We run packing lines for other firms, on our own machines, and we pay for every repair ourselves. At the end of most lines two people still stack cartons by hand. I want a column-mounted palletizing robot arm that stands on its own control cabinet between two pallets, fills one while the other is changed, and takes cartons from a conveyor behind it. We'd build about 300 a year. Aim for a build cost of €16,000.

It has to carry 30 kg at 1,820 mm reach, shoulder to wrist, and stack six full-weight cartons a minute. Cartons are closed, 350 x 250 to 600 x 400 mm and 200 to 300 mm high, and can only be held from above. Pallets are 1,200 x 1,000, about 150 high, on the floor with their long side along the machine. Stacks go to 1.5 m above the floor. Aisles are tight, so keep the two pallets no more than 850 mm apart. Sites give us 220 V single phase at 32 A and air at 0.6 MPa through an 8 mm tube. Keep the working draw to 3.3 kW. Our stackers lift 500 kg, so the whole station has to stay under that. Grippers must swap on an ISO 9409-1-50-4-M6 face.

The halls are full of cardboard dust. If the power or the air fails, it must not drop the carton. When a joint fails, one fitter with hand tools should have the machine running again within a shift, using a spare from the van. I don't want to send whole arms back to a workshop.

**Design reasoning**

**What the stacks ask of the arm**

1. **Working space.** The lowest carton top is 150 + 200 = 350 mm above the floor and the highest is 1,500. The tool hangs 347 mm below the wrist axis, so the wrist works between about 700 and 1,850 mm. I put the shoulder at 1,344, near the middle. The small carton in a pallet's far corner is centred 1.36 m from the base axis. On the first layer that is 1.50 m from the shoulder, so 1,820 mm reaches it.

2. **Carton motion.** With 30 kg I limit acceleration to 2.5 m/s² and speed to 1.5 m/s, a side force of 30 x 2.5 = 75 N. A quarter turn at 1.36 m is 2.1 m and takes 2.1 / 1.5 + 1.5 / 2.5 = 2.0 s. With lifting, gripping and return I estimate 8 s a carton, against the 10 s allowed.

**Layout between two pallets**

3. **Jointed arm, not a gantry.** A gantry over both pallets spans more than 2.7 m and puts posts where pallets are changed. The arm needs only the strip between them.

4. **A fifth motor keeps the tool level.** Parallel rods would save one drive. They would also put two long linkages and their pivots outside in cardboard dust, and we pay for worn pivots. The levelling joint uses the same motor as the tool turn, so it adds no new motor type.

5. **Links of 1,050 and 770 mm.** Stretched level with the tool plumb, the elbow needs about 320 N m of the 456 it is rated for. An even split of 910 mm adds (30 + 9) x 9.81 x 0.14 = 54 N m and would use 40% of that margin.

6. **A column inside the cabinet.** Four 80 x 80 x 4 steel tubes carry the arm, so the 2 mm cabinet skin need not. The cabinet is 400 mm wide. Guides on the floor base hold the pallets 770 mm apart.

7. **Anchors instead of ballast.** The feet stand 590 mm apart. The loaded station resists tipping with 430 x 9.81 x 0.295 = 1,244 N m, but the shoulder can give 1,534. Ballast would use up the mass limit, so eight M12 floor anchors hold the four pads.

**Five drives that cables can pass through**

8. **Frameless motors on the joint axes.** A housed servo behind each reducer would lengthen the drum and block its centre. Each drive is a cartridge: motor housing, hollow shaft, end shield, brake, reducer, encoder rings and board.

| Joint | Asked, N m | Rated / peak, N m |
|---|---|---|
| Base | about 220, turning 30 kg at full reach | 356 / 750 |
| Shoulder | about 950 at full reach, tool plumb | 1,068 / 1,534 |
| Elbow | about 320, stretched level, tool plumb | 456 / 841 |
| Levelling | about 40, tool plumb | 64 / 120 |
| Tool turn | about 13, a 600 x 400 carton at 10 rad/s² | 60 / 96 |

The shoulder's rating is 8.9 N m x 160 x 0.75 = 1,068. Its 9 N m brake holds 9 x 160 = 1,440 N m. The base and elbow share a 3.8 N m motor.

9. **Reducers.** The outer four joints use strain wave units with their own roller bearings. The base needs little torque but a strong bearing: about 1,540 N m of tilt at the shoulder's peak. A 170 mm cycloidal unit allows 2,000.

10. **Links in cast A356-T6.** The upper arm is 128 mm outside with a 6 mm wall at the shoulder. The shoulder's peak gives 1,534,000 / 67,000 = 23 MPa there, and perhaps three times that beside the M6 hole for a conduit post. The alloy yields at about 165 MPa. In work, lifting at a pallet's far corner, the arm's moment is at most about 1,160 N m and the hole sees 3 x 1,160,000 / 67,000 = 52 MPa, so each carton swings it by at most 26 either way, against about 60 that the sand-cast alloy endures.

**Holding a carton from above**

11. **Twenty-one cups.** At -0.5 bar a lip of 39 mm inside holds 1,195 mm² x 0.05 = 60 N. A 30 kg carton 300 mm high pulls an outer cup with 294 / 21 + 75 x 150 x 45 / 28,350 = 32 N. The cups cover 133 x 313 mm, inside the smallest carton. They have no check valves, so an uncovered cup shows as lost vacuum.

12. **Loss of air or power.** A 7.5 l receiver between 0.6 and 0.35 MPa gives 19 l of free air. At 270 l/min that is 4 s to set the carton down. At a power cut a 24 V buffer keeps the controls alive for 1 s, and the arm ramps down in 1.5 / 2.5 = 0.6 s. The vacuum valve stays as last switched.

**Cables, hose and dust**

13. **Ten cables inside, one hose outside.** Each axis has a motor and a signal cable; all but the base's run through bores of 24 mm, and 12 mm at the wrist. Rubber bushes grip them. At the base they twist 143° either way over 780 mm, or 183° a metre; the cable type is made for 360°. The 12 mm vacuum hose does not fit beside them, so it runs in a 25 mm conduit on posts. Its bow stands 415 mm from the base axis, outside the shoulder's 333 mm sweep.

14. **Fans blow filtered air into the cabinet**, so gaps leak outward. Arm caps have O-rings, and flat covers have gaskets.

**Making 300 a year**

- Eight arm castings: sand cast, each round one core, then turned and drilled, and most also milled. At 300 of each a year, die-casting tools would not suit the cost aim. End faces carry draft and 2 mm of machining stock.
- Motor housings, end shields and round caps: turned 6061. Seats that must run true are cut in one chucking.
- Shafts and cable tubes: 42CrMo4, hardened at the seal tracks and ground.
- Cabinet: laser-cut, bent 2 mm DC01.
- Column and floor base: welded S235; the arm's seat is machined after welding.
- Gripper body: 6063 extrusion, closed by milled caps.
- Bought: motors, reducers, brakes, bearings, encoder rings, servo drives, switchgear, vacuum parts, cups and conduit.

**Assembly and service**

1. Weld the floor base and column; bolt them together.
2. Wire the backplate on the bench and fit it; lower the cabinet over it.
3. Build and run in each drive as a cartridge.
4. Bolt on the base, then drive and link in turn, threading the harness.
5. Fit stem and gripper; close the covers and caps.
6. Plug in the arm; fit conduit, doors, rear cover, guides and pallet stops.
7. Anchor the station; test earthing, set encoder zeros, then test brakes, stops and vacuum.

For a repair, the fitter supports the outer arm, unbolts it from the failed drive and changes the cartridge.

**Check against the brief**

- 30 kg: to be tested. At full reach the shoulder uses about 950 / 1,068 = 89% of its rating, so its heating needs a trial, with the wider gripper on: the two rows of cups still to be added, and the width they need, weigh 1.8 kg and take another 1.8 x 9.81 x 1.82 = 32 N m. The tool must stay plumb: held level, a carton 300 mm high would ask about 158 N m of the levelling joint, above its peak of 120.
- 1,820 mm reach: missed by 1 mm with the conduit on. The links add up to 1,050 + 770 = 1,820, but the elbow then stops 4° short of straight. The forearm must grow to 772 mm: 1,050 + 772 - 1 = 1,821. Past the shoulder's lower working limit the cups would then swing through the cabinet's rear cover, so the longer forearm waits for the shoulder's hard stop, as the added cups do.
- Six cartons a minute: to be tested; estimate 8 s each.
- Stacks to 1.5 m: to be tested with the conduit on. Places beside the cabinet come near the shoulder's working limits.
- Carton sizes: met with 133 x 313 mm of cups; to be tested with the added rows. Their 223 x 313 leave (250 - 223) / 2 = 13.5 mm a side on the smallest carton, and the conveyor must stop it within that.
- Pallet gap of 850 mm: met, 770.
- One pallet filled while the other is changed: missed. The guard has one relay, which stops the whole arm. Each side needs a guard circuit of its own, and the base a safety-rated limit that keeps the arm off the open side.
- Conveyor behind: to be tested; with the pallets it asks -229 to 38° of the base, whose working limits are -240 to 45°.
- 500 kg: met by estimate, about 400 without the added cups and the backup supply; to be weighed with both.
- 3.3 kW: to be tested; the estimate equals the limit, without the added cups and the backup supply. The moves must be slowed to make room for them, within the 10 s a carton; by how much is still to be worked out.
- 220 V at 32 A: to be tested. At a power factor of 0.65, usual for plain rectifiers, the working 3.3 kW is 3,300 / 220 / 0.65 = 23 A. A peak of 6.7 kW is 6,700 / 220 / 0.65 = 47 A, but only in run-ups of 0.6 s, and a 32 A breaker carries 1.5 times its rating far longer than that.
- Air at 0.6 MPa through an 8 mm tube: the inlet fits; the flow is to be tested.
- Tool face: met, with four M6 threads on 50 mm, the 31.5 mm recess, the 6 mm dowel and the standard's rim of 63 mm. On a wider rim, a gripper that centres there would not fit.
- No dropped carton at power or air loss: missed if a power cut also stops the compressor: the receiver's 4 s run out while the arm stands still. The drives and controls need a backup supply ahead of the isolator, to set the carton down in that time. Its power, place and weight are still to be worked out. Either loss alone is to be tested.
- Dust: to be tested.
- Repair within a shift: missed at the shoulder and base drives, to be tested at the other three. Beyond the shoulder or base drive the arm weighs an estimated 45 to 70 kg, so there the fitter also needs a stacker or hoist to hold it. That is more than hand tools: the van must carry a bolt-on davit with a hand hoist. Where it bolts on, its reach and its strength are still to be worked out.
- €16,000: not costed. Sand castings, shared motors, two drive frames and bent sheet serve it, but every piece and the changes below must be priced before release.

**Weak spots that stay open**

- If a drive itself fails and the brakes close on a moving arm, a 30 kg carton 300 mm high may load an outer cup with an estimated 80 N against 60. It can then fall inside the guard. A row of seven cups must be added on each side, 90 mm off the middle one: the tilt of (80 - 14) x 28,350 / 45 = 41,580 N mm then loads a corner cup with at most 294 / 35 + 41,580 x √((90 / 141,750)² + (135 / 283,500)²) = 41 N. A brake trial has to prove it. The gripper's body grows to 218 mm for them, and past the shoulder's lower working limit it would swing through the cabinet's wall and down to the floor plate. So the shoulder needs a hard stop there, whose place and strength are still to be worked out.
- Changing an inner drive means taking contacts out of plugs and drawing the outer cables back.
- The cabinet doors swing over the pallet places. They clear an empty pallet, but not a stack.
- The conduit keeps every joint's working travel below what its drive allows. At the shoulder only the controller's lower limit, 45° below the pose as drawn, keeps the gripper out of the cabinet: with the other joints as drawn, it would be inside at 55°.

**What can still let a carton or the arm fall, and what else must change**

The added cups, the longer forearm, the shoulder's stop, the backup supply, the davit and the guarding by sides are not in the model that follows, and all six hold up its release.

design.py (build123d, millimetres) builds the pieces and their assembly, and ends with product, the parts list, where each made piece names the folder of its shop programs. Part 1 of 5:

FILE: design.py
"""Column-mounted palletizing robot: five servo joints, 30 kg, 1,820 mm reach, on its control cabinet."""

import math
from collections import defaultdict
from dataclasses import dataclass
from functools import cache

from build123d import *


# ---------------------------------------------------------------- axes and pose
DECK_Z = 1110  # top of the cabinet
MOUNT_Z = 1105  # the arm's mounting face
SHOULDER_Z = 1344
UPPER_ARM = 1050  # J2 to J3
FOREARM = 770  # J3 to J4
UPPER_OFFSET = 210  # J1 axis to the upper arm's plane
ELBOW_OFFSET = 150  # and back to the forearm's plane
WRIST_OFFSET = 108  # and out again to the tool axis
ARM_YAW = 18
UPPER_RISE = 35
FORE_DROP = 79
TOOL_YAW = 2

# ---------------------------------------------------------------- shop practice
FIT = 0.1  # play of a pilot, taken off the spigot
GLUE = 0.05  # play of a bonded seat
PRESS = 0.012  # interference of a bearing ring; a rotor's front bearing is tight on both rings, and so of C3 clearance
SLIP = 0.02  # play of a floating bearing ring
HUB_PLAY = 0.04  # of a keyed hub on its shaft, and of a dowel across its slot
LEAD = 0.5  # lead-in chamfer
EDGE_BREAK = 0.3  # of the cut edges that a hand meets; it is made but not drawn
DOWEL_FLOAT = 1  # a slot for a dowel is this much longer than wide
STOCK = 2  # machining stock on a cast face
BORE_STOCK = 2  # and on a cored bore, a side
TAPER = 2.5  # a cast end face rises by this toward its core print, as draft
BLEND = 4
GASKET = (1, 0.8)  # flat rubber, free and squeezed
FOAM = (3, 2)  # the cabinet's seals likewise
PITCH = {3: 0.5, 4: 0.7, 5: 0.8, 6: 1, 8: 1.25, 10: 1.5, 12: 1.75, 16: 2}
TAP_DRILL = {3: 2.5, 4: 3.3, 5: 4.2, 6: 5, 8: 6.8, 10: 8.5, 12: 10.2, 16: 14}
CLEAR = {3: 3.4, 4: 4.5, 5: 5.5, 6: 6.6, 8: 9, 10: 11, 12: 13.5}
HEAD = {3: 5.5, 4: 7, 5: 8.5, 6: 10, 8: 13, 10: 16, 12: 18}  # ISO 4762
KEY = {3: 2.5, 4: 3, 5: 4, 6: 5, 8: 6, 10: 8, 12: 10}
COUNTERBORE = {3: 6.5, 4: 8, 5: 10, 6: 11, 8: 15, 10: 18, 12: 20}
BUTTON_HEAD = {3: (5.7, 1.65), 4: (7.6, 2.2), 5: (9.5, 2.75), 6: (10.5, 3.3), 8: (14, 4.4)}  # ISO 7380
WASHER = {4: (4.3, 9, 0.8), 8: (8.4, 16, 1.6), 10: (10.5, 20, 2)}  # ISO 7089, 300 HV
CLINCH = (5.4, 0.9, 7.9, 2)  # M4 self-clinching nut: shank and its length, body and its height
DRILL_POINT = 140
REAM_STOCK = 0.1


# ---------------------------------------------------------------- joint drives
@dataclass(frozen=True)
class Frame:
    """A motor frame: what all drives on one motor diameter share."""

    name: str
    housing_d: float
    stator_d: float
    stator_bore: float
    rotor_d: float
    rotor_seat: float
    collar_d: float
    bearing: tuple  # bore, outside, width
    nose_d: float  # both shaft ends
    nose_l: float
    shaft_bore: float
    key: tuple  # width, depth of its seat, length
    tube: tuple  # cable tube: outside, bore
    tube_seal: tuple  # in the shaft's nose: outside, width
    tube_bearing: tuple  # in the shaft's tail: bore, outside, width
    spigot: float  # of the end shield
    shield_pcd: float
    shield_screws: int
    brake: tuple  # outside, length, disc, screw circle, screw
    sleeve: tuple  # over the stator's leads: radius of its place, diameter
    connector: tuple  # the motor's socket and plug: side, pitch of their four contacts, mated length
    connector_at: tuple  # its axis: beside the drive's, and over the board
    rings: tuple  # encoder rings: motor, output
    sensors: tuple  # of each ring: its sensor, and the pole pairs of its master track
    board: tuple  # outside, centre hole, circle of its posts


@dataclass(frozen=True)
class Drive:
    """A joint drive. Its z points to the output; z = 0 is the seat in the link that carries it."""

    name: str
    frame: Frame
    motor: str  # the size of its stator, rotor and shaft
    brake: str
    flange_d: float
    flange_t: float
    boss: tuple  # the reducer's pilot: diameter, height
    stator_l: float
    rotor_l: float
    brim: float  # of a reducer whose bearing is as wide as its flange; 0 if it is a cup type
    case_z: float  # where the reducer's case screws bear
    body_d: float
    out_d: float
    out_z: float
    case_bolts: tuple  # count, thread, circle, length
    out_bolts: tuple
    flange_z: float  # where the output flange begins
    web: float  # of the link on its output
    dowel: int
    eccentric: float = 0  # over the eccentric shaft of a cycloidal reducer, which has two rows of rollers; 0 if it is a strain wave unit

    wall_z = property(lambda s: s.flange_t + s.boss[1] - SEAL_W - LIP - s.frame.bearing[2])  # inner face of the front wall
    stator_z = property(lambda s: s.wall_z - LIP)
    end_z = property(lambda s: s.stator_z - s.stator_l - s.frame.spigot - 1)  # rear end of the motor housing
    brake_z = property(lambda s: s.end_z + s.frame.spigot - s.frame.bearing[2] - SHIELD_BACK)  # rear face of the end shield
    tail_z = property(lambda s: s.brake_z - s.frame.brake[1])  # rear face of the brake
    board_z = property(lambda s: s.tail_z - POST_L)
    nose_z = property(lambda s: s.flange_t + s.boss[1] + 1)
    seat_bore = property(lambda s: s.frame.housing_d + 1)
    gear_d = property(lambda s: s.boss[0] + 7 if s.brim else s.out_d - 2)  # the room for the splines
    washer = property(lambda s: WASHER[s.out_bolts[1]])  # under the output screws


SEAL_W = 5
LIP = 2  # shoulders in the motor housing
WAVE_SPRING = (0.5, 2, 3.2)  # strip, working height, free height
WAVES = {"large": 4, "small": 3}  # of each frame's wave spring
SHIELD_BACK = WAVE_SPRING[1] + 1.5  # of the end shield, behind the bearing
POST_L = 12
SHAFT_TAIL = 5  # behind the brake, for the hub of the motor's encoder ring
RING_GAP = 0.5  # from an encoder ring to what lies before it
SENSOR_H = 0.9
ANGLE_SENSORS = {"iC-MU": (1.28, 3.6, 0.4), "iC-MU150": (1.5, 3.6, 0.5), "iC-MU200": (2, 4, 0.6)}  # width of a pole, from the master track in to the nonius track, air gap
SLEEVE_L = 6  # how far the sleeve over a stator's leads stands out of the end shield
POST_ANGLES = (45, 135, 240)  # uneven, so that a board fits one way
BRAKE_ANGLES = (30, 150, 270)
PCB_T = 1.6
LARGE = Frame("large", 127, 115, 77, 76, 43, 48, (40, 52, 7), 38, 22, 30, (4, 2.5, 14), (28, 24), (35, 4), (27, 34, 4), 3, 121, 6, (104, 22, 74, 90, 4), (50, 10), (17, 7.9, 42), (27, 18), (64, 43), (("iC-MU150", 64), ("iC-MU200", 32)), (88, 28, 78))
SMALL = Frame("small", 72, 60, 39, 38, 28, 31, (25, 37, 7), 23, 11, 16, (3, 1.8, 6), (15, 12), (21, 3), (15, 20, 3.5), 2, 66, 4, (59, 12, 40, 51, 3), (25.5, 5), (10, 4.2, 36), (16, 12.5), (43, 28), (("iC-MU200", 32), ("iC-MU", 32)), (62, 14, 51))
# The reducers are of catalogue sizes: strain wave units, and at J1 a cycloidal one for the sake of its bearing, which may take 2,000 N m of tilt.
# The arm tilts it with 990 N m at full reach, 1,160 lifting at a pallet's far corner, 1,440 on J2's brake and 1,540 at J2's peak.
DRIVE_B = Drive("B", LARGE, "M", "medium", 170, 10, (100, 4), 42, 28, 4, 66, 170, 126, 82, (12, 6, 158, 80), (12, 8, 106, 25), 64, 13, 6, 64)  # J1: size 170, 170 x 72
DRIVE_L = Drive("L", LARGE, "L", "large", 190, 12, (120, 4), 70, 56, 0, 34, 154, 136, 102, (16, 8, 170, 50), (12, 10, 110, 30), 78, 14, 8)  # J2: size 50, 190 x 90
DRIVE_M = Drive("M", LARGE, "M", "medium", 160, 10, (100, 4), 42, 28, 0, 32, 134, 116, 82, (12, 6, 147, 45), (10, 8, 94, 25), 64, 13, 6)  # J3: size 40, 160 x 72
DRIVE_S = Drive("S", SMALL, "S", "small", 92, 6, (46, 10), 28, 20, 3, 26, 92, 66, 40, (8, 4, 83, 35), (8, 4, 50, 14), 29, 7, 4)  # J4 and J5: size 20, 92 x 34
PILOT = 3  # how deep a link sits on a reducer's output


# ---------------------------------------------------------------- arm
@dataclass(frozen=True)
class Flange:
    """Where a tube is bolted to the collar of a housing."""

    d: float
    face: float  # from the joint's axis
    t: float
    spigot: float
    pcd: float
    thread: int
    screw_l: int
    lean: float = 0  # of its screws, heads outward, so that a straight driver clears the tube


@dataclass(frozen=True)
class Cap:
    d: float
    t: float
    spigot: float  # the bore that it closes
    pcd: float
    screws: int
    thread: int
    cord: float  # of its O-ring
    fins: tuple = ()  # the cooling grooves of its drum run out through its rim
    drum: float = 0


SHOULDER_FLANGE = Flange(186, 106, 16, 132, 162, 8, 30)
UPPER_FLANGE = Flange(146, 91, 11, 108, 131, 5, 20, 8)
FORE_FLANGE = Flange(134, 91, 11, 98, 120, 5, 20, 8)
FLANGE_ANGLES = (30, 60, 90, 120, 150, 210, 240, 270, 300, 330)  # none over the drum's crown, where the collar is thin
SPIGOT_L = 3
FLANGE_DOWEL = 5
DOWEL_ANGLE = 105
SUNK = 0.3  # a countersunk head lies this far under its face
ELBOW_D = 174
WRIST_D = 106
ELBOW_CROWN = (5, 11, 5, 3)  # cooling grooves: count, pitch, width, depth
WRIST_CROWN = (4, 11, 5, 2.5)
SHOULDER_CAP = Cap(202, 8, 178, 190, 6, 4, 2)
ELBOW_CAP = Cap(172, 7, 148, 160, 4, 4, 2, ELBOW_CROWN, ELBOW_D)
WRIST_CAP = Cap(106, 6, 90, 98, 4, 3, 1.5, WRIST_CROWN, WRIST_D)
ACCESS_CAP = Cap(78, 5, 62, 70, 4, 3, 1.5)
CAP_SPIGOT_L = 5
PRY_NOTCH = (8, 5, 1.5)  # two under each cap's rim, for a blade: width, reach, height
RIM_L = 13  # the rim inside a housing that a cap's screws go into
WALL = 7  # of the large castings
SMALL_WALL = 6

BASE_FOOT = (198, 26, 10)  # square, thickness, corner radius
BASE_D = 190
BASE_H = 140
BASE_PAD = (92, 60, 103)  # width, height, front face
BASE_BOSS = (60, 48, 99)  # one on each side: width, height, face
BASE_WINDOW = (56, 12, 15)  # width, height, middle
BASE_SPOTS = [(a * u, b * v) for u, v in ((88, 60), (60, 88)) for a in (1, -1) for b in (1, -1)]
BASE_DOWELS = [(82, 82), (-82, -82)]  # the foot has a hole for the first and a slot for the second
BASE_DOWEL = (8, 10.5)  # diameter, depth of that hole and slot
J1_SEAT = 45  # above the mounting face

TURRET_D = 190
TURRET_BACK = 32  # the finned side stands out by this
TURRET_TOP, TURRET_BOTTOM = 94, -97  # from the J2 axis
TURRET_BEAD = (200, 40, 9)  # diameter, set back, height
TURRET_DRUM = 186
J2_SEAT = 98  # from the J1 axis
TURRET_FINS = (6, 11, 5, 4)  # grooves: count, pitch, width, depth
TURRET_COVER_T = 4
TURRET_OPENING = 158

SHOULDER_D = 204
SHOULDER_ENDS = (-110, 99)
ELBOW_DRIVE_ENDS = (-78, 78)
ELBOW_ENDS = (-71, 70)
J3_SEAT = -44  # from the upper arm's plane
ELBOW_BULGE = (100, 50, -12, 72)  # the finned back: diameter, set back, from, to
ELBOW_FINS = (5, 11, 5, 4)
UPPER_TUBE = (128, 114)  # at the shoulder and at the elbow
FORE_TUBE = (104, 82)
FORE_ENDS = (-65, 50)
J4_SEAT = 18  # from the forearm's plane
WRIST_ENDS = (-84, 90)  # along the tool axis, from J4
WRIST_NECK = (100, 56)  # diameter, face
ACCESS_FACE = 57
J5_SEAT = 46
UPPER_CLAMPS = (165, 905)  # conduit posts, from the link's first axis
FORE_CLAMPS = (130, 680)
CONDUIT_D, VACUUM_D, AIR_D, MAINS_D = 25, 12, 8, 12
EXHAUST_D = 16
CONDUIT_POST = (22, 31)  # diameter, height

# ---------------------------------------------------------------- tool; places along the tool axis count from J4
TOOL_FACE = 115
TOOL_FLANGE_D = 63
TOOL_PCD, TOOL_PILOT = 50, 31.5  # ISO 9409-1-50-4-M6
STEM = (25, 63, 9)  # shaft, head, head's thickness
STEM_PILOT = (20, 5)  # in the adapter
GRIPPER_TOP = 240
ADAPTER = (70, 100, 8)
ADAPTER_SPOTS = (50, 80)
GRIPPER = (128, 52, 300)  # profile: width, height, length
GRIPPER_WALLS = (5, 7, 13)  # sides, top and bottom, corners
GRIPPER_RIBS = (14, 9)  # width and height, under the adapter's screws
END_CAP = (134, 56, 10)
CUP = (43, 55)  # diameter, height
CUP_GRID = (3, 7, 45, 45)
PORTS = {"vacuum": (0, 90), "spare": (-42, -65), "switch": (42, -65)}

# ---------------------------------------------------------------- cabinet and floor base; J1 stands at x = y = 0
SHEET = 2
WIDTH = 400
FRONT_Y, SEAM_Y, REAR_Y = -910, -60, 290
KNEE_Y = -622  # where the console slope begins
SLOPE = 38
FRONT_R = 30
BEND_R = 3  # inside
BASE_Z = 130  # top of the floor base
FOOT_T = 10
WALL_Z = BASE_Z + FOOT_T
FOOT_W = 500
FOOT_JOINT = -165  # between the two foot plates
FOOT_SCREW_X = 228
CABINET_SCREWS_Y = (-815, -595, -290, -207)
COLUMN_SCREWS_Y = (-120, -20, 120)
DOOR_Y, DOOR_Z = (-825, -350), (190, 1045)  # the opening
DOOR_CORNER = 230  # cut off along the slope
DOOR_GAP = 3
DOOR_STOP = (9, 13)  # a frame all round: its lap behind the wall and behind the opening
SEAM_STRIP = (30, 960)  # laps the seam from inside
HINGE_Z = (266, 982)
HINGE = (60, 26, 7)  # length, leaf, height of the pin
HINGE_OPEN = 150
LATCH_AT = (-770, 540)
DOOR_VENT = (-540, 878)
DOOR_SLOTS = (12, 10.5, 110, 5)  # count, pitch, length, width
FAN = (120, 38, 105, 4)  # square, depth, its screws, flange
FRONT_VENT_Z = 228
GRILLE, GRILLE_CUT, GRILLE_SCREWS = 148, 124, 135
ISOLATOR_Z = 574
GLAND_AT = (-850, 167)
AIR_AT = (-850, 290)
RELEASE_AT = ((-855, 800), (-855, 750))  # on the right wall: the brakes' key selector and hold-to-run button
SAFETY_AT = ((-230, 760), (-230, 800))  # and the sockets for outside stop buttons and for the guard
CONVEYOR_AT = (-230, 720)  # and for the conveyor's signals
SCREEN = (342, 208, 216)  # bezel, and its middle up the slope
SCREEN_BODY = (310, 176, 36)
BUTTON_ROW, BUTTON_PITCH, BUTTON_HOLE = 62, 75, 22.5
DECK_OPENING = (256, 250)
CONDUIT_AT = (-20, -155)
CONDUIT_YAW = -108  # the conduit leaves its gland this way, outward from J1 but not quite radially
CONDUIT_ELBOW = (36, 42, 60)  # the gland's bend: radius, height and reach of its mouth
CONDUIT_BOW = 200  # radius of the bow in which it stands clear of the shoulder
DECK_LAMPS = ((-125, -465), (108, -500))
BUZZER_AT = (66, -385)
DECK_SWITCH_AT = (-52, -522)
DECK_LEAD_AT = (-110, DECK_SWITCH_AT[1])  # where the switch's lead goes through the deck
DECK_SENSOR_AT = (98, -556)
LEAD_CLIP_AT = (232, -700)
FLOOR_LEAD_X = 272  # where a pallet sensor's lead comes up through the floor plate
PALLET_Y = (-690, 510)  # a 1200 x 1000 pallet against its stop
PALLET_SENSOR_Y = PALLET_Y[0] + 70  # in the sill, facing the pallet's front block
POST = (80, 4, 240, 230)  # tube, wall, spacing
TOP_PLATE = (386, 360, 25)  # 5 clear of the cabinet's walls, which are lowered past it
TOP_PLATE_LUGS = (WIDTH - 2 * SHEET - 2 * FIT, 40)  # for the rear cover's screws
TOP_PLATE_BORE, TOP_PLATE_SEAT = 168, 284
FLOOR_W, FLOOR_Y = 760, (-945, 315)
FLOOR_T = 12
GUIDE = (50, 25, 2, 360)  # width, height, wall, from the middle; it stands 5 proud of the floor plate
GUIDE_MITRE = 45  # leads a pallet in
GUIDE_Y = (-930, 250)
GUIDE_SCREWS_Y = (-850, -340, 170)
PALLET_STOP = (300, 470, 45, 16)  # from and to across, width of its arm, thickness
STOP_SCREWS = ((318, 288), (358, 288))
EYE_SPOTS = [(way * 275, y) for way in (-1, 1) for y in (-770, 220)]  # M12, for eye bolts to lift the station by
SILENCER_AT, DRAIN_AT = (115, -520), (70, -755)  # through the floor plate
PAD = (140, 150, 16)  # half of it stands out at each corner of the floor frame
PAD_ROW = (42, 52)  # the foot, from the frame's end, and the two floor anchors beside it
BACKPLATE_T = 4
BACKPLATE_R = 4  # inside its bends
BACKPLATE_Y = (-800, -TOP_PLATE[1] / 2 - BACKPLATE_T)
BACKPLATE_FLANGE = 40
BRACKET_Z = 440  # the harness is held here under J1, so that it has 780 mm to twist in
BRACKET = (8, 38, 56)  # its leg on the backplate's rear flange: from and to across, height
IO_BOARD = (160, 80)


# ================================================================ helpers
def outline(points):
    """A face through points; a third number rounds that corner, or chamfers it if negative."""
    with BuildSketch() as sketch:
        with BuildLine():
            Polyline([p[:2] for p in points], close=True)
        make_face()
        for u, v, size in (p for p in points if len(p) > 2):
            corner = sketch.vertices().sort_by_distance((u, v, 0))[0]
            fillet(corner, size) if size > 0 else chamfer(corner, -size)
    return sketch.sketch


def about_z(points):
    """Half section of a round body about Z, from (radius, z)."""
    return Plane(origin=(0, 0, 0), x_dir=(-1, 0, 0), z_dir=(0, 1, 0)) * outline(points)


def about_x(points):
    """Half section of a round body about X, from (radius, x)."""
    return Plane(origin=(0, 0, 0), x_dir=(0, 0, 1), z_dir=(0, 1, 0)) * outline(points)


def tube_section(outside, bore, z0, z1):
    return [(bore / 2, z0), (outside / 2, z0), (outside / 2, z1), (bore / 2, z1)]


def turned(points):
    with BuildPart() as part:
        revolve(about_z(points), Axis.Z)
    return part.part


def circle_of(count, d, first=0):
    return on_circle([first + k * 360 / count for k in range(count)], d)


def on_circle(angles, d):
    return [(d / 2 * math.cos(math.radians(a)), d / 2 * math.sin(math.radians(a))) for a in angles]


def corners(u, v, at=(0, 0)):
    return [(at[0] + a * u / 2, at[1] + b * v / 2) for a, b in ((1, 1), (-1, 1), (-1, -1), (1, -1))]


def up(z, x=0):
    return Plane(origin=(x, 0, z), x_dir=(1, 0, 0), z_dir=(0, 0, 1))


def down(z, x=0):
    return Plane(origin=(x, 0, z), x_dir=(1, 0, 0), z_dir=(0, 0, -1))


def ahead(x):
    return Plane(origin=(x, 0, 0), x_dir=(0, 0, 1), z_dir=(1, 0, 0))


def behind(x):
    return Plane(origin=(x, 0, 0), x_dir=(0, 0, 1), z_dir=(-1, 0, 0))


@dataclass(frozen=True)
class Holes:
    """Like holes in one face, whose normal points out of the metal. Depth is that of the full diameter, or of the thread."""

    name: str
    face: Plane
    spots: list
    d: float
    depth: float
    kind: str = "drill"  # drill, tap or ream
    through: bool = False
    counterbore: tuple = ()  # diameter, depth
    countersink: float = 0  # diameter at the face
    pitch: float = 0  # if not coarse

    @property
    def lead(self):
        return self.pitch or PITCH[self.d]

    @property
    def drill(self):
        """Diameter and depth of the drilled hole."""
        if self.kind == "tap":
            return self.d - self.pitch if self.pitch else TAP_DRILL[self.d], self.depth + 2 * self.lead
        return (self.d - REAM_STOCK, self.depth + 1) if self.kind == "ream" else (self.d, self.depth)

    def places(self, rise=0):
        """Where a screw's head bears in each hole."""
        return [self.face.location * Pos(u, v, rise - (self.counterbore or (0, 0))[1]) for u, v in self.spots]


def sunk_holes(name, face, spots, thread, depth, sunk=SUNK):
    """Clearance holes for ISO 10642 screws."""
    return Holes(name, face, spots, CLEAR[thread], depth, through=True, countersink=round(2.24 * thread + 2 * sunk, 1))


def drill(*patterns):
    """Cuts hole patterns in the part that is being built."""
    cuts = []
    for holes in patterns:
        r, (d, depth), over = holes.d / 2, holes.drill, 0.5
        points = [(0, over), (r, over)]
        if holes.counterbore:
            wide, deep = holes.counterbore
            points = [(0, over), (wide / 2, over), (wide / 2, -deep), (r, -deep)]
        if holes.countersink:
            points = [(0, 2 * over), (holes.countersink / 2 + 2 * over, 2 * over), (r, r - holes.countersink / 2)]
        if holes.through:
            points += [(r, -holes.depth - over), (0, -holes.depth - over)]
        else:
            points += [(r, -holes.depth), (d / 2, -holes.depth)] * (holes.kind != "drill")
            points += [(d / 2, -depth), (0, -depth - d / 2 / math.tan(math.radians(DRILL_POINT / 2)))]
        hole = turned(points)
        cuts += [holes.face.location * Pos(*spot) * hole for spot in holes.spots]
    add(cuts, mode=Mode.SUBTRACT)


def cut_round(*sections, axis=Axis.Z):
    """Turns or bores the part that is being built."""
    add([(Rot(0, 90, 0) if axis == Axis.X else Pos(axis.position)) * turned(points) for points in sections], mode=Mode.SUBTRACT)


def crossing(part):
    """The curved lines along which two round bodies meet."""
    return [e for e in part.edges() if e.geom_type not in (GeomType.LINE, GeomType.CIRCLE)]


def raw_end(r, face, way, rim=14):
    """A cast end face with its stock, from the rim to the axis; it rises toward the core print, as draft."""
    return [(r, face + way * STOCK), (r - rim, face + way * (STOCK + TAPER)), (0, face + way * (STOCK + TAPER))]


def raw_drum(d, ends):
    return raw_end(d / 2, ends[0], -1, 16)[::-1] + raw_end(d / 2, ends[1], 1, 16)


def facing(r, face, way):
    """What a cutter takes off an end face."""
    return [(0, face), (r, face), (r, face + way * 20), (0, face + way * 20)]


def boring(face, way, *steps):
    """A stepped bore into a face that looks along way, from (diameter, floor) steps; only the mouth at the face has a lead-in."""
    points, top = [(0, face + way)], face + way
    for k, (d, floor) in enumerate(steps):
        points += [(d / 2 + LEAD, top), (d / 2 + LEAD, face), (d / 2, face - way * LEAD)] if k == 0 else [(d / 2, top)]
        points.append((d / 2, top := floor))
    return points + [(0, top)]


PRINT_L = 40


def core_print(d, face, way):
    """The end of a core, which lies in the sand beyond a face."""
    return [(d / 2, face + way * PRINT_L), (0, face + way * (PRINT_L + TAPER))]


# ================================================================ arm castings
# All but the base are poured lying, parted at y = 0. Outside and core carry the stock; make_... machines them.
# All are treated to T6 before machining. The patterns' small inside fillets are left out
def case_holes(drive, face):
    count, thread, pcd, length = drive.case_bolts
    return [
        Holes("drive screws", face, circle_of(count, pcd, 180 / count), thread, length - drive.case_z + 1.6 * PITCH[thread], "tap"),
        Holes("drive dowel", face, on_circle([180], pcd), drive.dowel, drive.dowel + 0.5, "ream"),
    ]


def output_holes(drive, face):
    """In the web that is bolted to a reducer's output, from the side of the screw heads."""
    count, thread, pcd, _ = drive.out_bolts
    return [
        Holes("output screws", face, circle_of(count, pcd, 180 / count), CLEAR[thread], drive.web, through=True),
        Holes("output dowel", face, on_circle([0], pcd), drive.dowel, drive.web, "ream", True),
    ]


def head_track(drive, face, way):
    """The flat on which the washers of the output screws bear."""
    return tube_section(drive.out_bolts[2] + drive.washer[1] + 1, 0, face, face + way * 8)


def flange_screw_faces(flange, face, depth=0):
    """A face square to each screw of a flange. face is that under the heads, or lies depth below it."""
    r = flange.pcd / 2 - depth * math.tan(math.radians(flange.lean))
    return [Plane(face.location * Rot(0, 0, angle) * Pos(r, 0, 0) * Rot(0, flange.lean, 0)) for angle in FLANGE_ANGLES]


def flange_sunk(flange):
    """How far under the face the middle of a head lies."""
    return SUNK + round(0.9 * flange.thread * math.tan(math.radians(flange.lean)), 1)


def collar_holes(flange):
    """The dowel's hole, then those of the screws."""
    face, depth = ahead(flange.face), flange.screw_l - flange.t + flange_sunk(flange) + 1.6 * PITCH[flange.thread]
    dowel = Holes("flange dowel", face, on_circle([DOWEL_ANGLE], flange.pcd), FLANGE_DOWEL, 6.5, "ream")
    if flange.lean:
        return [dowel, *(Holes("flange screws", at, [(0, 0)], flange.thread, depth, "tap") for at in flange_screw_faces(flange, face, flange.t))]
    return [dowel, Holes("flange screws", face, on_circle(FLANGE_ANGLES, flange.pcd), flange.thread, depth, "tap")]


def cap_holes(cap, face):
    return [Holes("cap screws", face, circle_of(cap.screws, cap.pcd, 180 / cap.screws), cap.thread, 2 * cap.thread + 1, "tap")]


def cap_mouth(cap, face, way):
    return boring(face, way, (cap.spigot, face - way * (CAP_SPIGOT_L + 1)))


def cored_rim(cap, room_d, face, way):
    """The core's outline from the room, past the rim for a cap's screws, into the print."""
    bore, under = cap.spigot - 2 * BORE_STOCK, face - way * RIM_L
    return [(room_d / 2, under - way * (room_d - bore) / 2, 3), (bore / 2, under), *core_print(bore, face, way)]


def tee_outside(d, ends, flange):
    with BuildPart() as outside:
        revolve(about_z(raw_drum(d, ends)), Axis.Z)
        revolve(about_x([(0, 0), (flange.d / 2, 0), *raw_end(flange.d / 2, flange.face, 1, 30)]), Axis.X)
        fillet(crossing(outside), BLEND)
    return outside.part


def collar_core(flange, d, kept):
    """The core's branch through a collar; it leaves the drum whole between the two heights of kept."""
    bore = flange.spigot - 2 * BORE_STOCK
    with BuildPart() as branch:
        revolve(about_x([(0, 0), (bore / 2, 0), *core_print(bore, flange.face, 1)]), Axis.X)
        cut_round(tube_section(d - 2, 0, *kept))
    return branch.part


def machine_collar(flange):
    cut_round(facing(flange.d / 2 + 6, flange.face, 1), axis=Axis.X)
    cut_round(boring(flange.face, 1, (flange.spigot, flange.face - SPIGOT_L - 0.5)), axis=Axis.X)
    drill(*collar_holes(flange))


def face_ends(d, ends):
    cut_round(facing(d / 2 + 6, ends[0], -1), facing(d / 2 + 6, ends[1], 1))


def grooves(fins, floor):
    """Cooling grooves: (place across, floor) of each, on a surface that floor gives."""
    count, pitch, _, depth = fins
    return [(y := (k - (count - 1) / 2) * pitch, floor(y) + depth) for k in range(count)]


def crown(d):
    """The surface of a drum on its -x side."""
    return lambda y: -math.sqrt(d * d / 4 - y * y)


def cut_grooves(fins, floor, z0, z1, place=Location()):
    extrude([place * groove_face(x, y, z0, z1, fins[2]) for y, x in grooves(fins, floor)], 20, mode=Mode.SUBTRACT)


def groove_face(x, y, z0, z1, width):
    with BuildSketch(Plane(origin=(x, y, (z0 + z1) / 2), x_dir=(0, 0, 1), z_dir=(-1, 0, 0))) as groove:
        SlotCenterToCenter(z1 - z0, width)
    return groove.sketch.face()


CABLE_HOLE = 46  # cored through each large web


def output_core(drive, room_d, mouth, seat, way, cap, cap_face):
    """The core of a housing that rides on a reducer: skirt, web and room. way points from the reducer to the cap."""
    boss, front, back = drive.out_d / 2 + 6, seat - way * PILOT, seat + way * (drive.web + 1.5)
    return [
        *core_print(room_d, mouth, -way)[::-1], (room_d / 2, seat + way * 1, 3), (boss + 4, seat + way * 2), (boss, front), (drive.out_d / 2 - 4, front),
        (drive.out_d / 2 - 7, seat - way * 2), (CABLE_HOLE / 2, seat - way * 2), (CABLE_HOLE / 2, back), (boss - 4, back), (boss + 4, back - way * 3),
        (room_d / 2, back - way * 3, 3), *cored_rim(cap, room_d, cap_face, way),
    ]  # fmt: skip


def machine_output(drive, seat, way):
    cut_round(boring(seat - way * PILOT, -way, (drive.out_d, seat)))
    cut_round(head_track(drive, seat + way * drive.web, way))


# ---- shoulder housing: J2 along z, the upper arm along x
J2_OUT = J2_SEAT + DRIVE_L.out_z - UPPER_OFFSET
SHOULDER_SKIRT = boring(SHOULDER_ENDS[0], -1, (DRIVE_L.flange_d + 3, J2_SEAT + DRIVE_L.case_z + 2 - UPPER_OFFSET))  # it turns round the reducer's flange
SHOULDER_HOLES = output_holes(DRIVE_L, up(J2_OUT + DRIVE_L.web)) + cap_holes(SHOULDER_CAP, up(SHOULDER_ENDS[1]))


@cache
def shoulder_casting():
    with BuildPart() as core:
        revolve(about_z(output_core(DRIVE_L, SHOULDER_D - 2 * WALL, SHOULDER_ENDS[0], J2_OUT, 1, SHOULDER_CAP, SHOULDER_ENDS[1])), Axis.Z)
        add(collar_core(SHOULDER_FLANGE, SHOULDER_D, (SHOULDER_ENDS[0], J2_OUT + DRIVE_L.web + 4)))
    return tee_outside(SHOULDER_D, SHOULDER_ENDS, SHOULDER_FLANGE), core.part


def make_shoulder_housing():
    outside, core = shoulder_casting()
    with BuildPart() as part:
        add(outside)
        add(core, mode=Mode.SUBTRACT)
        face_ends(SHOULDER_D, SHOULDER_ENDS)
        machine_output(DRIVE_L, J2_OUT, 1)
        cut_round(SHOULDER_SKIRT, cap_mouth(SHOULDER_CAP, SHOULDER_ENDS[1], 1))
        machine_collar(SHOULDER_FLANGE)
        drill(*SHOULDER_HOLES)
    return part.part


# ---- elbow housing, on the forearm: J3 along z, the forearm along x
J3_OUT = ELBOW_OFFSET + J3_SEAT - DRIVE_M.out_z
ELBOW_CROWN_RUN = (ELBOW_ENDS[0] - 4, ELBOW_ENDS[1] - 20)
ELBOW_HOLES = output_holes(DRIVE_M, down(J3_OUT - DRIVE_M.web)) + cap_holes(ELBOW_CAP, down(ELBOW_ENDS[0]))


@cache
def elbow_casting():
    with BuildPart() as core:
        revolve(about_z(output_core(DRIVE_M, ELBOW_D - 2 * WALL, ELBOW_ENDS[1], J3_OUT, -1, ELBOW_CAP, ELBOW_ENDS[0])), Axis.Z)
        add(collar_core(FORE_FLANGE, ELBOW_D, (J3_OUT - DRIVE_M.web - 4, ELBOW_ENDS[1])))
    return tee_outside(ELBOW_D, ELBOW_ENDS, FORE_FLANGE), core.part


def make_elbow_housing():
    outside, core = elbow_casting()
    with BuildPart() as part:
        add(outside)
        add(core, mode=Mode.SUBTRACT)
        face_ends(ELBOW_D, ELBOW_ENDS)
        machine_output(DRIVE_M, J3_OUT, -1)
        cut_round(cap_mouth(ELBOW_CAP, ELBOW_ENDS[0], -1))
        machine_collar(FORE_FLANGE)
        cut_grooves(ELBOW_CROWN, crown(ELBOW_D), *ELBOW_CROWN_RUN)
        drill(*ELBOW_HOLES)
    return part.part


# ---- housings that carry a drive
def seat_length(drive):
    return case_holes(drive, Plane.XY)[0].drill[1] + 3


def seat_core(drive, room_d, mouth, seat, way):
    """The core's outline from its print, over the seat of a drive, to the room behind. way points from the output to the motor."""
    lip, bore, back = drive.flange_d - 2 * BORE_STOCK, drive.seat_bore - 2 * BORE_STOCK, seat + way * seat_length(drive)
    return [*core_print(lip, mouth, -way)[::-1], (lip / 2, seat - way * 2.5), (bore / 2, seat - way * 2), (bore / 2, back - way * 4), (drive.case_bolts[2] / 2 - 4, back), (room_d / 2, back + way, 3)]


def seat_bores(drive, mouth, seat, way):
    return boring(mouth, -way, (drive.flange_d, seat), (drive.seat_bore, seat + way * (seat_length(drive) + 1)))


# ---- elbow drive housing, on the upper arm: J3 along z, the upper arm along x
ELBOW_DRIVE_HOLES = case_holes(DRIVE_M, down(J3_SEAT)) + cap_holes(ELBOW_CAP, up(ELBOW_DRIVE_ENDS[1]))
ELBOW_GROOVES = (ELBOW_BULGE[2] + 14, ELBOW_BULGE[3] - 4)


def elbow_back(y):
    return -ELBOW_BULGE[1] - math.sqrt(ELBOW_BULGE[0] ** 2 / 4 - y * y)


def bulge(less):
    d, back, z0, z1 = ELBOW_BULGE
    r = d / 2 - less
    return Pos(-back, 0, 0) * turned([(0, z0 + less - 8), (r, z0 + less, 14 - less), (r, z1 - less, 14 - less), (0, z1 - less + 3)])


@cache
def elbow_drive_casting():
    room = ELBOW_D - 2 * WALL
    with BuildPart() as outside:
        add(tee_outside(ELBOW_D, ELBOW_DRIVE_ENDS, UPPER_FLANGE))
        add(bulge(0))
    with BuildPart() as core:
        revolve(about_z(seat_core(DRIVE_M, room, ELBOW_DRIVE_ENDS[0], J3_SEAT, 1) + cored_rim(ELBOW_CAP, room, ELBOW_DRIVE_ENDS[1], 1)), Axis.Z)
        add(collar_core(UPPER_FLANGE, ELBOW_D, (ELBOW_DRIVE_ENDS[0], J3_SEAT + seat_length(DRIVE_M) + 5)))
        add(bulge(WALL + ELBOW_FINS[3] - 1))
    return outside.part, core.part


def make_elbow_drive_housing():
    outside, core = elbow_drive_casting()
    with BuildPart() as part:
        add(outside)
        add(core, mode=Mode.SUBTRACT)
        face_ends(ELBOW_D, ELBOW_DRIVE_ENDS)
        cut_round(seat_bores(DRIVE_M, ELBOW_DRIVE_ENDS[0], J3_SEAT, 1))
        cut_round(cap_mouth(ELBOW_CAP, ELBOW_DRIVE_ENDS[1], 1))
        machine_collar(UPPER_FLANGE)
        cut_grooves(ELBOW_FINS, elbow_back, *ELBOW_GROOVES)
        drill(*ELBOW_DRIVE_HOLES)
    return part.part


# ---- tubes: along x, from the link's first axis
def flange_holes(flange, face):
    """In a tube's flange, from the side of the screw heads."""
    return [sunk_holes("flange screws", at, [(0, 0)], flange.thread, flange.t + 0.5, flange_sunk(flange)) for at in flange_screw_faces(flange, face)]


def raw_flange(flange, face, way, tube_d):
    """A tube's cast flange with the stock for its spigot, from the axis round to the tube. way points out of the tube."""
    r, back, root = flange.d / 2, face - way * flange.t, flange.pcd / 2 - 1.12 * flange.thread - 1
    tip, spigot = face + way * (SPIGOT_L + 2), flange.spigot / 2 + BORE_STOCK
    flare = [(root, back), (tube_d / 2, back - way * 4 * (root - tube_d / 2), 60)] if root > tube_d / 2 + 3 else [(tube_d / 2, back, 1.5)]
    return [(0, tip + way), (spigot - 12, tip + way), (spigot, tip - way * 0.5), (r, face + way * STOCK), (r, back + way * 1.2), *flare]


def spigot_cut(flange, face, way):
    r, tip = (flange.spigot - FIT) / 2, face + way * SPIGOT_L
    return [(0, tip), (r, tip, -LEAD), (r, face), (flange.d / 2 + 5, face), (flange.d / 2 + 5, face + way * 20), (0, face + way * 20)]


def taper_at(sizes, x0, x1, x):
    return (sizes[0] + (sizes[1] - sizes[0]) * (x - x0) / (x1 - x0)) / 2


POST_PAD = (24, 2)  # diameter, height over the tube


def pad_face(x, r):
    return Plane(origin=(x, round(r) + POST_PAD[1], 0), x_dir=(1, 0, 0), z_dir=(0, 1, 0))


def pad_holes(face):
    return Holes("conduit post", face, [(0, 0)], 6, 10.5, "tap", True)


def pad_sketch(face):
    with BuildSketch(face) as pad:
        Circle(POST_PAD[0] / 2)
    return pad.sketch


UPPER_ENDS = (SHOULDER_FLANGE.face, UPPER_ARM - UPPER_FLANGE.face)
UPPER_PADS = [pad_face(x, taper_at(UPPER_TUBE, *UPPER_ENDS, x)) for x in UPPER_CLAMPS]
UPPER_SCREWS = [flange_holes(SHOULDER_FLANGE, ahead(UPPER_ENDS[0] + SHOULDER_FLANGE.t)), flange_holes(UPPER_FLANGE, behind(UPPER_ENDS[1] - UPPER_FLANGE.t))]
UPPER_HOLES = [
    Holes("flange dowel", behind(UPPER_ENDS[0]), on_circle([-DOWEL_ANGLE], SHOULDER_FLANGE.pcd), FLANGE_DOWEL, 6.5, "ream"),
    Holes("flange dowel", ahead(UPPER_ENDS[1]), on_circle([-DOWEL_ANGLE], UPPER_FLANGE.pcd), FLANGE_DOWEL, 6.5, "ream"),
    *UPPER_SCREWS[0],
    *UPPER_SCREWS[1],
    *map(pad_holes, UPPER_PADS),
]


@cache
def upper_tube_casting():
    (x0, x1), (d0, d1) = UPPER_ENDS, UPPER_TUBE
    with BuildPart() as outside:
        revolve(about_x(raw_flange(SHOULDER_FLANGE, x0, -1, d0) + raw_flange(UPPER_FLANGE, x1, 1, d1)[::-1]), Axis.X)
        for face in UPPER_PADS:
            extrude(pad_sketch(face), -6, taper=-20)
    with BuildPart() as core:
        b0, b1 = d0 - 2 * SMALL_WALL, d1 - 2 * SMALL_WALL
        revolve(about_x([*core_print(b0, x0, -1)[::-1], (b0 / 2, x0 + 50), (b1 / 2, x1 - 30), (b1 / 2 - 2, x1 - 15), *core_print(b1 - 4, x1, 1)]), Axis.X)
    return outside.part, core.part


def make_upper_arm_tube():
    outside, core = upper_tube_casting()
    with BuildPart() as part:
        add(outside)
        add(core, mode=Mode.SUBTRACT)
        for flange, face, way in zip((SHOULDER_FLANGE, UPPER_FLANGE), UPPER_ENDS, (-1, 1)):
            cut_round(spigot_cut(flange, face, way), axis=Axis.X)
        drill(*UPPER_HOLES)
    return part.part


FORE_PADS = [pad_face(x, taper_at(FORE_TUBE, FORE_FLANGE.face + FORE_FLANGE.t, FOREARM, x)) for x in FORE_CLAMPS]
FORE_DRUM_HOLES = case_holes(DRIVE_S, up(J4_SEAT, FOREARM).rotated((0, 0, 180))) + cap_holes(WRIST_CAP, down(FORE_ENDS[0], FOREARM))
FORE_SCREWS = flange_holes(FORE_FLANGE, ahead(FORE_FLANGE.face + FORE_FLANGE.t))
FORE_TUBE_HOLES = [
    *FORE_SCREWS,
    Holes("flange dowel", behind(FORE_FLANGE.face), on_circle([-DOWEL_ANGLE], FORE_FLANGE.pcd), FLANGE_DOWEL, 6.5, "ream"),
    *map(pad_holes, FORE_PADS),
]
WRIST_END = Pos(FOREARM, 0, 0) * Rot(0, 0, 180)
WRIST_AXIS = Axis((FOREARM, 0, 0), (0, 0, 1))


@cache
def forearm_casting():
    (d0, d1), x0, room = FORE_TUBE, FORE_FLANGE.face, WRIST_D - 2 * SMALL_WALL
    with BuildPart() as outside:
        revolve(about_x(raw_flange(FORE_FLANGE, x0, -1, d0) + [(d1 / 2, FOREARM), (0, FOREARM)]), Axis.X)
        revolve(WRIST_END * about_z(raw_drum(WRIST_D, FORE_ENDS)), WRIST_AXIS)
        fillet(crossing(outside), 2 * BLEND)
        for face in FORE_PADS:
            extrude(pad_sketch(face), -6, taper=-20)
    with BuildPart() as core:
        b0, b1 = d0 - 2 * SMALL_WALL, d1 - 2 * SMALL_WALL
        revolve(about_x([*core_print(b0 - 4, x0, -1)[::-1], (b0 / 2 - 2, x0 + 15), (b0 / 2, x0 + 30), (b1 / 2, FOREARM), (0, FOREARM)]), Axis.X)
        cut_round(tube_section(WRIST_D, 0, J4_SEAT - seat_length(DRIVE_S) - 5, FORE_ENDS[1]), axis=WRIST_AXIS)
        revolve(WRIST_END * about_z(seat_core(DRIVE_S, room, FORE_ENDS[1], J4_SEAT, -1) + cored_rim(WRIST_CAP, room, FORE_ENDS[0], -1)), WRIST_AXIS)
    return outside.part, core.part


def make_forearm():
    outside, core = forearm_casting()
    with BuildPart() as part:
        add(outside)
        add(core, mode=Mode.SUBTRACT)
        cut_round(spigot_cut(FORE_FLANGE, FORE_FLANGE.face, -1), axis=Axis.X)
        for cut in (facing(WRIST_D / 2 + 6, FORE_ENDS[0], -1), facing(WRIST_D / 2 + 6, FORE_ENDS[1], 1), seat_bores(DRIVE_S, FORE_ENDS[1], J4_SEAT, -1), cap_mouth(WRIST_CAP, FORE_ENDS[0], -1)):
            cut_round(cut, axis=WRIST_AXIS)
        cut_grooves(WRIST_CROWN, crown(WRIST_D), FORE_ENDS[0] - 4, FORE_ENDS[1] + 4, WRIST_END)
        drill(*FORE_DRUM_HOLES, *FORE_TUBE_HOLES)
    return part.part


# ---- wrist housing: J5 along z (toward the tool), J4 along x (toward the forearm)
J4_OUT = WRIST_OFFSET - J4_SEAT - DRIVE_S.out_z
WRIST_HOLES = [
    *case_holes(DRIVE_S, up(J5_SEAT).rotated((0, 0, 180))),  # the motor's plug faces the access cap
    *cap_holes(WRIST_CAP, down(WRIST_ENDS[0])),
    *output_holes(DRIVE_S, behind(J4_OUT - DRIVE_S.web)),
    *cap_holes(ACCESS_CAP, behind(-ACCESS_FACE)),
]
NECK_BORES = boring(WRIST_NECK[1], 1, (DRIVE_S.out_d + 2, J4_OUT + PILOT), (DRIVE_S.out_d, J4_OUT))
WRIST_CABLE_HOLE = 32


@cache
def wrist_casting():
    room, (neck, face), back = WRIST_D - 2 * SMALL_WALL, WRIST_NECK, J4_OUT - DRIVE_S.web - 1.5
    with BuildPart() as outside:
        revolve(about_z(raw_drum(WRIST_D, WRIST_ENDS)), Axis.Z)
        revolve(about_x([*raw_end(ACCESS_CAP.d / 2, -ACCESS_FACE, -1)[::-1], (ACCESS_CAP.d / 2, 0), (neck / 2, 0), *raw_end(neck / 2, face, 1, 22)]), Axis.X)
        fillet(crossing(outside), BLEND - 1)
    with BuildPart() as core:
        revolve(about_z(seat_core(DRIVE_S, room, WRIST_ENDS[1], J5_SEAT, -1) + cored_rim(WRIST_CAP, room, WRIST_ENDS[0], -1)), Axis.Z)
        cut_round(tube_section(DRIVE_S.out_d + 4, 0, back, face), axis=Axis.X)
        bore, recess = ACCESS_CAP.spigot - 2 * BORE_STOCK, DRIVE_S.out_d - 2 * BORE_STOCK
        revolve(about_x([*core_print(bore, -ACCESS_FACE, -1)[::-1], (bore / 2, 0), (WRIST_CABLE_HOLE / 2, 0), (WRIST_CABLE_HOLE / 2, J4_OUT + 2), (recess / 2, J4_OUT + 3), *core_print(recess, face, 1)]), Axis.X)
    return outside.part, core.part


def make_wrist_housing():
    outside, core = wrist_casting()
    with BuildPart() as part:
        add(outside)
        add(core, mode=Mode.SUBTRACT)
        face_ends(WRIST_D, WRIST_ENDS)
        for cut in (seat_bores(DRIVE_S, WRIST_ENDS[1], J5_SEAT, -1), cap_mouth(WRIST_CAP, WRIST_ENDS[0], -1)):
            cut_round(cut)
        for cut in (facing(WRIST_NECK[0] / 2 + 6, WRIST_NECK[1], 1), NECK_BORES, facing(ACCESS_CAP.d / 2 + 6, -ACCESS_FACE, -1), boring(-ACCESS_FACE, -1, (ACCESS_CAP.spigot, -36)), head_track(DRIVE_S, J4_OUT - DRIVE_S.web, -1)):
            cut_round(cut, axis=Axis.X)
        drill(*WRIST_HOLES)
    return part.part


# ---- turret: J1 along z, J2 along x, about their crossing
J1_OUT = MOUNT_Z + J1_SEAT + DRIVE_B.out_z - SHOULDER_Z
TURRET_HUB = DRIVE_B.out_d + 14
TURRET_ROOT = 160  # the hub widens to this under the floor, and leads the arm's moment into the wall
TURRET_GROOVES = (TURRET_BOTTOM + TURRET_BEAD[2] + 6, TURRET_TOP + 4)
COVER_PCD = (TURRET_D + TURRET_OPENING) / 2
COVER_SPOTS = on_circle((-50, 50), COVER_PCD) + [(x - TURRET_BACK, y) for x, y in on_circle((95, 150, 210, 265), COVER_PCD)]

TURRET_HOLES = [
    *output_holes(DRIVE_B, up(J1_OUT + DRIVE_B.web)),
    Holes("cover screws", up(TURRET_TOP), COVER_SPOTS, 4, 7.5, "tap"),
    *case_holes(DRIVE_L, Plane(origin=(J2_SEAT, 0, 0), x_dir=(0, 0, -1), z_dir=(1, 0, 0))),
]


def turret_back(y):
    return -TURRET_BACK - math.sqrt(TURRET_D**2 / 4 - y * y)


def turret_plan(d, z, back=TURRET_BACK):
    with BuildSketch(Plane.XY.offset(z)) as plan:
        with Locations((-back / 2, 0)):
            SlotCenterToCenter(back, d)
    return plan.sketch


def roof(z, way):
    """What lies beyond a raw flat face, which slopes from the parting for draft."""
    with BuildPart() as beyond:
        extrude(Plane.YZ * outline([(-120, z - way * 0.5), (0, z + way * 2), (120, z - way * 0.5), (120, z + way * 60), (-120, z + way * 60)]), 200, both=True)
    return beyond.part


@cache
def turret_casting():
    r, (bead, bead_back, bead_h), room = TURRET_DRUM / 2, TURRET_BEAD, TURRET_D - 2 * WALL
    hub_z, floor = J1_OUT - PILOT, TURRET_BOTTOM + WALL + 1
    with BuildPart() as outside:
        extrude(turret_plan(TURRET_D, TURRET_BOTTOM - 20), TURRET_TOP - TURRET_BOTTOM + 40)
        revolve(about_x([(0, 0), (r, 0), *raw_end(r, J2_SEAT, 1, 32)]), Axis.X)
        add(Pos(-bead_back, 0, 0) * turned([(0, TURRET_BOTTOM - 20), (bead / 2, TURRET_BOTTOM - 20), (bead / 2, TURRET_BOTTOM + bead_h - 4), (bead / 2 - 16, TURRET_BOTTOM + bead_h + 4), (0, TURRET_BOTTOM + bead_h + 4)]))
        add([roof(TURRET_TOP + STOCK, 1), roof(TURRET_BOTTOM - STOCK, -1)], mode=Mode.SUBTRACT)
        revolve(about_z([*raw_end(TURRET_HUB / 2 + BORE_STOCK, hub_z, -1)[::-1], (TURRET_ROOT / 2 + BORE_STOCK, TURRET_BOTTOM - STOCK), (TURRET_ROOT / 2 + BORE_STOCK, floor), (0, floor)]), Axis.Z)
    with BuildPart() as core:
        extrude(turret_plan(room, floor, TURRET_BACK - TURRET_FINS[3]), TURRET_TOP - RIM_L - floor)
        fillet(core.edges().filter_by(Axis.Z, reverse=True), 4)
        cut_round(tube_section(TURRET_DRUM, 0, J2_SEAT - seat_length(DRIVE_L), J2_SEAT), axis=Axis.X)
        extrude(turret_plan(TURRET_OPENING - 8, TURRET_TOP - RIM_L - 1, TURRET_BACK + 4), RIM_L + PRINT_L)
        bore, recess, back = DRIVE_L.seat_bore - 2 * BORE_STOCK, DRIVE_B.out_d - 2 * BORE_STOCK - 2, J1_OUT + DRIVE_B.web + 1.5
        seat_back = J2_SEAT - seat_length(DRIVE_L)
        revolve(about_x([(0, 0), (bore / 2 + 4, 0), (bore / 2 + 4, seat_back), (bore / 2, seat_back + 3), *core_print(bore, J2_SEAT, 1)]), Axis.X)
        revolve(about_z([*core_print(recess, hub_z, -1)[::-1], (recess / 2, J1_OUT - 3), (CABLE_HOLE / 2, J1_OUT - 2), (CABLE_HOLE / 2, back), (TURRET_HUB / 2 - 7, back), (TURRET_HUB / 2, floor + 1), (0, floor + 1)]), Axis.Z)
    return outside.part, core.part


def make_turret():
    outside, core = turret_casting()
    hub_z = J1_OUT - PILOT
    with BuildPart() as part:
        add(outside)
        add(core, mode=Mode.SUBTRACT)
        cut_round(facing(160, TURRET_TOP, 1))
        cut_round([(0, hub_z), (TURRET_HUB / 2, hub_z), (TURRET_ROOT / 2, TURRET_BOTTOM), (160, TURRET_BOTTOM), (160, hub_z - 20), (0, hub_z - 20)])
        machine_output(DRIVE_B, J1_OUT, 1)
        cut_round(facing(TURRET_DRUM / 2 + 6, J2_SEAT, 1), axis=Axis.X)
        cut_round(boring(J2_SEAT, 1, (LARGE.housing_d, J2_SEAT - seat_length(DRIVE_L) - 2)), axis=Axis.X)
        cut_grooves(TURRET_FINS, turret_back, *TURRET_GROOVES)
        drill(*TURRET_HOLES)
    return part.part


# ---- base: poured foot upward, z = 0 on the mounting face
BASE_FRONT = Plane(origin=(0, -BASE_PAD[2], 0), x_dir=(1, 0, 0), z_dir=(0, -1, 0))
BASE_COVER_SPOTS = corners(BASE_PAD[0] - 18, BASE_PAD[1] - 26, (0, BASE_PAD[1] / 2))
BASE_HOLES = [
    *case_holes(DRIVE_B, Plane(origin=(0, 0, J1_SEAT), x_dir=(0, -1, 0), z_dir=(0, 0, 1))),
    Holes("foot screws", up(BASE_FOOT[1]), BASE_SPOTS, CLEAR[10], BASE_FOOT[1], through=True, counterbore=(COUNTERBORE[10], 2)),
    Holes("foot dowel", down(0), [(x, -y) for x, y in BASE_DOWELS[:1]], *BASE_DOWEL, "ream"),
    Holes("cover screws", BASE_FRONT, BASE_COVER_SPOTS, 4, 8, "tap"),
]


@cache
def base_casting():
    (side, t, corner), (pad_w, pad_h, pad_y), room = BASE_FOOT, BASE_PAD, BASE_D - 2 * WALL - 4
    back = J1_SEAT - seat_length(DRIVE_B)
    with BuildPart() as outside:
        with BuildSketch(Plane.XY.offset(-STOCK)):
            RectangleRounded(side + 2, side + 2, corner)
        extrude(amount=t + STOCK, taper=1.5)
        revolve(about_z([(0, t - 1), (BASE_D / 2 + 3, t - 1), (BASE_D / 2, t + 3), (BASE_D / 2 - 2.5, BASE_H + STOCK), (0, BASE_H + STOCK)]), Axis.Z)
        with BuildSketch(Plane.XY.offset(-STOCK)):
            with Locations((0, 12 - pad_y)):
                RectangleRounded(pad_w + 2, 32, 4)
        extrude(amount=pad_h + STOCK, taper=1.5)
        with BuildSketch(Plane.XY.offset(t - 1)):
            RectangleRounded(2 * BASE_BOSS[2], BASE_BOSS[0], 3)
        extrude(amount=BASE_BOSS[1] - t + 1, taper=1.5)
    with BuildPart() as core:
        bore, lip = DRIVE_B.seat_bore - 2 * BORE_STOCK, DRIVE_B.flange_d - 2 * BORE_STOCK
        revolve(about_z([
            (0, -PRINT_L), (room / 2 - 6, -PRINT_L), (room / 2 - 4, -STOCK), (room / 2 - 4, back - 2, 4), (DRIVE_B.case_bolts[2] / 2 - 4, back), (bore / 2, back + 4), (bore / 2, J1_SEAT + 2),
            (lip / 2, J1_SEAT + 2), (lip / 2 + 1.5, BASE_H + STOCK), (room / 2 - 5, BASE_H + PRINT_L), (0, BASE_H + PRINT_L),
        ]), Axis.Z)  # fmt: skip
        with BuildSketch(BASE_FRONT.offset(-WALL)), Locations((0, BASE_WINDOW[2])):
            RectangleRounded(BASE_WINDOW[0] + 4, BASE_WINDOW[1] + 6, 6)  # keeps the wall even behind the pad
        extrude(amount=-26)
    return outside.part, core.part


BASE_BORES = boring(BASE_H, 1, (DRIVE_B.flange_d + 2, J1_SEAT + 8), (DRIVE_B.flange_d, J1_SEAT), (DRIVE_B.seat_bore, J1_SEAT - seat_length(DRIVE_B) - 1))


def foot_slot():
    """It points at the other dowel: that one places the base, and this one only clocks it."""
    x, y = BASE_DOWELS[1]
    with BuildSketch() as slot:
        with Locations((x, y)):
            SlotCenterToCenter(DOWEL_FLOAT, BASE_DOWEL[0] + HUB_PLAY, rotation=math.degrees(math.atan2(y, x)))
    return slot.face()


def make_base():
    outside, core = base_casting()
    with BuildPart() as part:
        add(outside)
        add(core, mode=Mode.SUBTRACT)
        face_ends(2 * BASE_FOOT[0], (0, BASE_H))
        cut_round(BASE_BORES)
        with BuildSketch(BASE_FRONT):
            Rectangle(2 * BASE_PAD[0], 3 * BASE_PAD[1])
        extrude(amount=10, mode=Mode.SUBTRACT)
        with BuildSketch(BASE_FRONT):
            with Locations((0, BASE_WINDOW[2])):
                SlotOverall(*BASE_WINDOW[:2])
        extrude(amount=-30, mode=Mode.SUBTRACT)
        extrude(foot_slot(), BASE_DOWEL[1], dir=(0, 0, 1), mode=Mode.SUBTRACT)
        drill(*BASE_HOLES)
    return part.part


# ================================================================ caps and covers
def cap_section(cap):
    """The cap's outer face is at z = t, its spigot below z = 0."""
    r, s = cap.d / 2, (cap.spigot - FIT) / 2
    return [(0, cap.t), (r, cap.t, 3), (r, 0), (s, 0), (s, -CAP_SPIGOT_L, -LEAD), (s - 4, -CAP_SPIGOT_L), (s - 4, cap.t - 3), (0, cap.t - 3)]


def cap_groove(cap):
    """O-ring groove: root diameter, from, to."""
    return cap.spigot - 1.6 * cap.cord, -1 - 1.4 * cap.cord, -1


def cap_screw_holes(cap):
    return Holes("screws", up(cap.t), circle_of(cap.screws, cap.pcd, 180 / cap.screws), CLEAR[cap.thread], cap.t, through=True, counterbore=(COUNTERBORE[cap.thread] - 0.5, cap.thread))


def pry_notches(cap):
    """The middle of each notch's round end, and a place outside the rim."""
    width, reach, _ = PRY_NOTCH
    return [((0, way * (cap.d / 2 - reach + width / 2)), (0, way * (cap.d / 2 + width))) for way in (1, -1)]


def rim_notches(cap):
    """Likewise for the ends of the cooling grooves."""
    return [((x - cap.fins[2] / 2, y), (x - 2 * cap.fins[2], y)) for y, x in grooves(cap.fins, crown(cap.drum))] if cap.fins else []


def round_cap(cap):
    root, z0, z1 = cap_groove(cap)
    with BuildPart() as part:
        revolve(about_z(cap_section(cap)), Axis.Z)
        cut_round(tube_section(cap.spigot + 1, root, z0, z1))
        with BuildSketch():
            for inner, outer in pry_notches(cap):
                SlotCenterPoint(outer, inner, PRY_NOTCH[0])
        extrude(amount=PRY_NOTCH[2], mode=Mode.SUBTRACT)
        if cap.fins:
            with BuildSketch():
                for inner, outer in rim_notches(cap):
                    SlotCenterPoint(outer, inner, cap.fins[2])
            extrude(amount=cap.t, mode=Mode.SUBTRACT)
        drill(cap_screw_holes(cap))
    return part.part


def make_shoulder_cap():
    return round_cap(SHOULDER_CAP)


def make_elbow_cap():
    return round_cap(ELBOW_CAP)


def make_wrist_cap():
    return round_cap(WRIST_CAP)


def make_access_cap():
    return round_cap(ACCESS_CAP)


TURRET_COVER_HOLES = Holes("screws", up(TURRET_COVER_T), COVER_SPOTS, CLEAR[4], TURRET_COVER_T, through=True)


def turret_notches():
    """The turret's cooling grooves run out through the rims of its cover and gasket."""
    width = TURRET_FINS[2]
    with BuildSketch() as notches:
        with Locations(*[(x - width, y) for y, x in grooves(TURRET_FINS, turret_back)]):
            RectangleRounded(2 * width, width, 1)
    return notches.sketch


def make_turret_cover():
    with BuildPart() as part:
        extrude(turret_plan(TURRET_D, 0), TURRET_COVER_T)
        fillet(part.edges().group_by(Axis.Z)[-1], 3)
        extrude(turret_notches(), TURRET_COVER_T, mode=Mode.SUBTRACT)
        drill(TURRET_COVER_HOLES)
    return part.part


BASE_COVER = (BASE_PAD[0] - 4, BASE_PAD[1] - 10)


def plate(face, thickness):
    with BuildPart() as part:
        extrude(face, thickness, dir=(0, 0, 1))
    return part.part


def base_cover_flat():
    with BuildSketch() as flat:
        with Locations((0, BASE_PAD[1] / 2)):
            RectangleRounded(*BASE_COVER, 4)
        with Locations(*BASE_COVER_SPOTS):
            Circle(CLEAR[4] / 2, mode=Mode.SUBTRACT)
    return flat.face()


def make_base_cover():
    return plate(base_cover_flat(), SHEET)


def base_gasket_flat():
    with BuildSketch() as flat:
        add(base_cover_flat())
        with Locations((0, BASE_WINDOW[2])):
            SlotOverall(*BASE_WINDOW[:2], mode=Mode.SUBTRACT)
    return flat.face()


def make_base_gasket():
    return plate(base_gasket_flat(), GASKET[0])
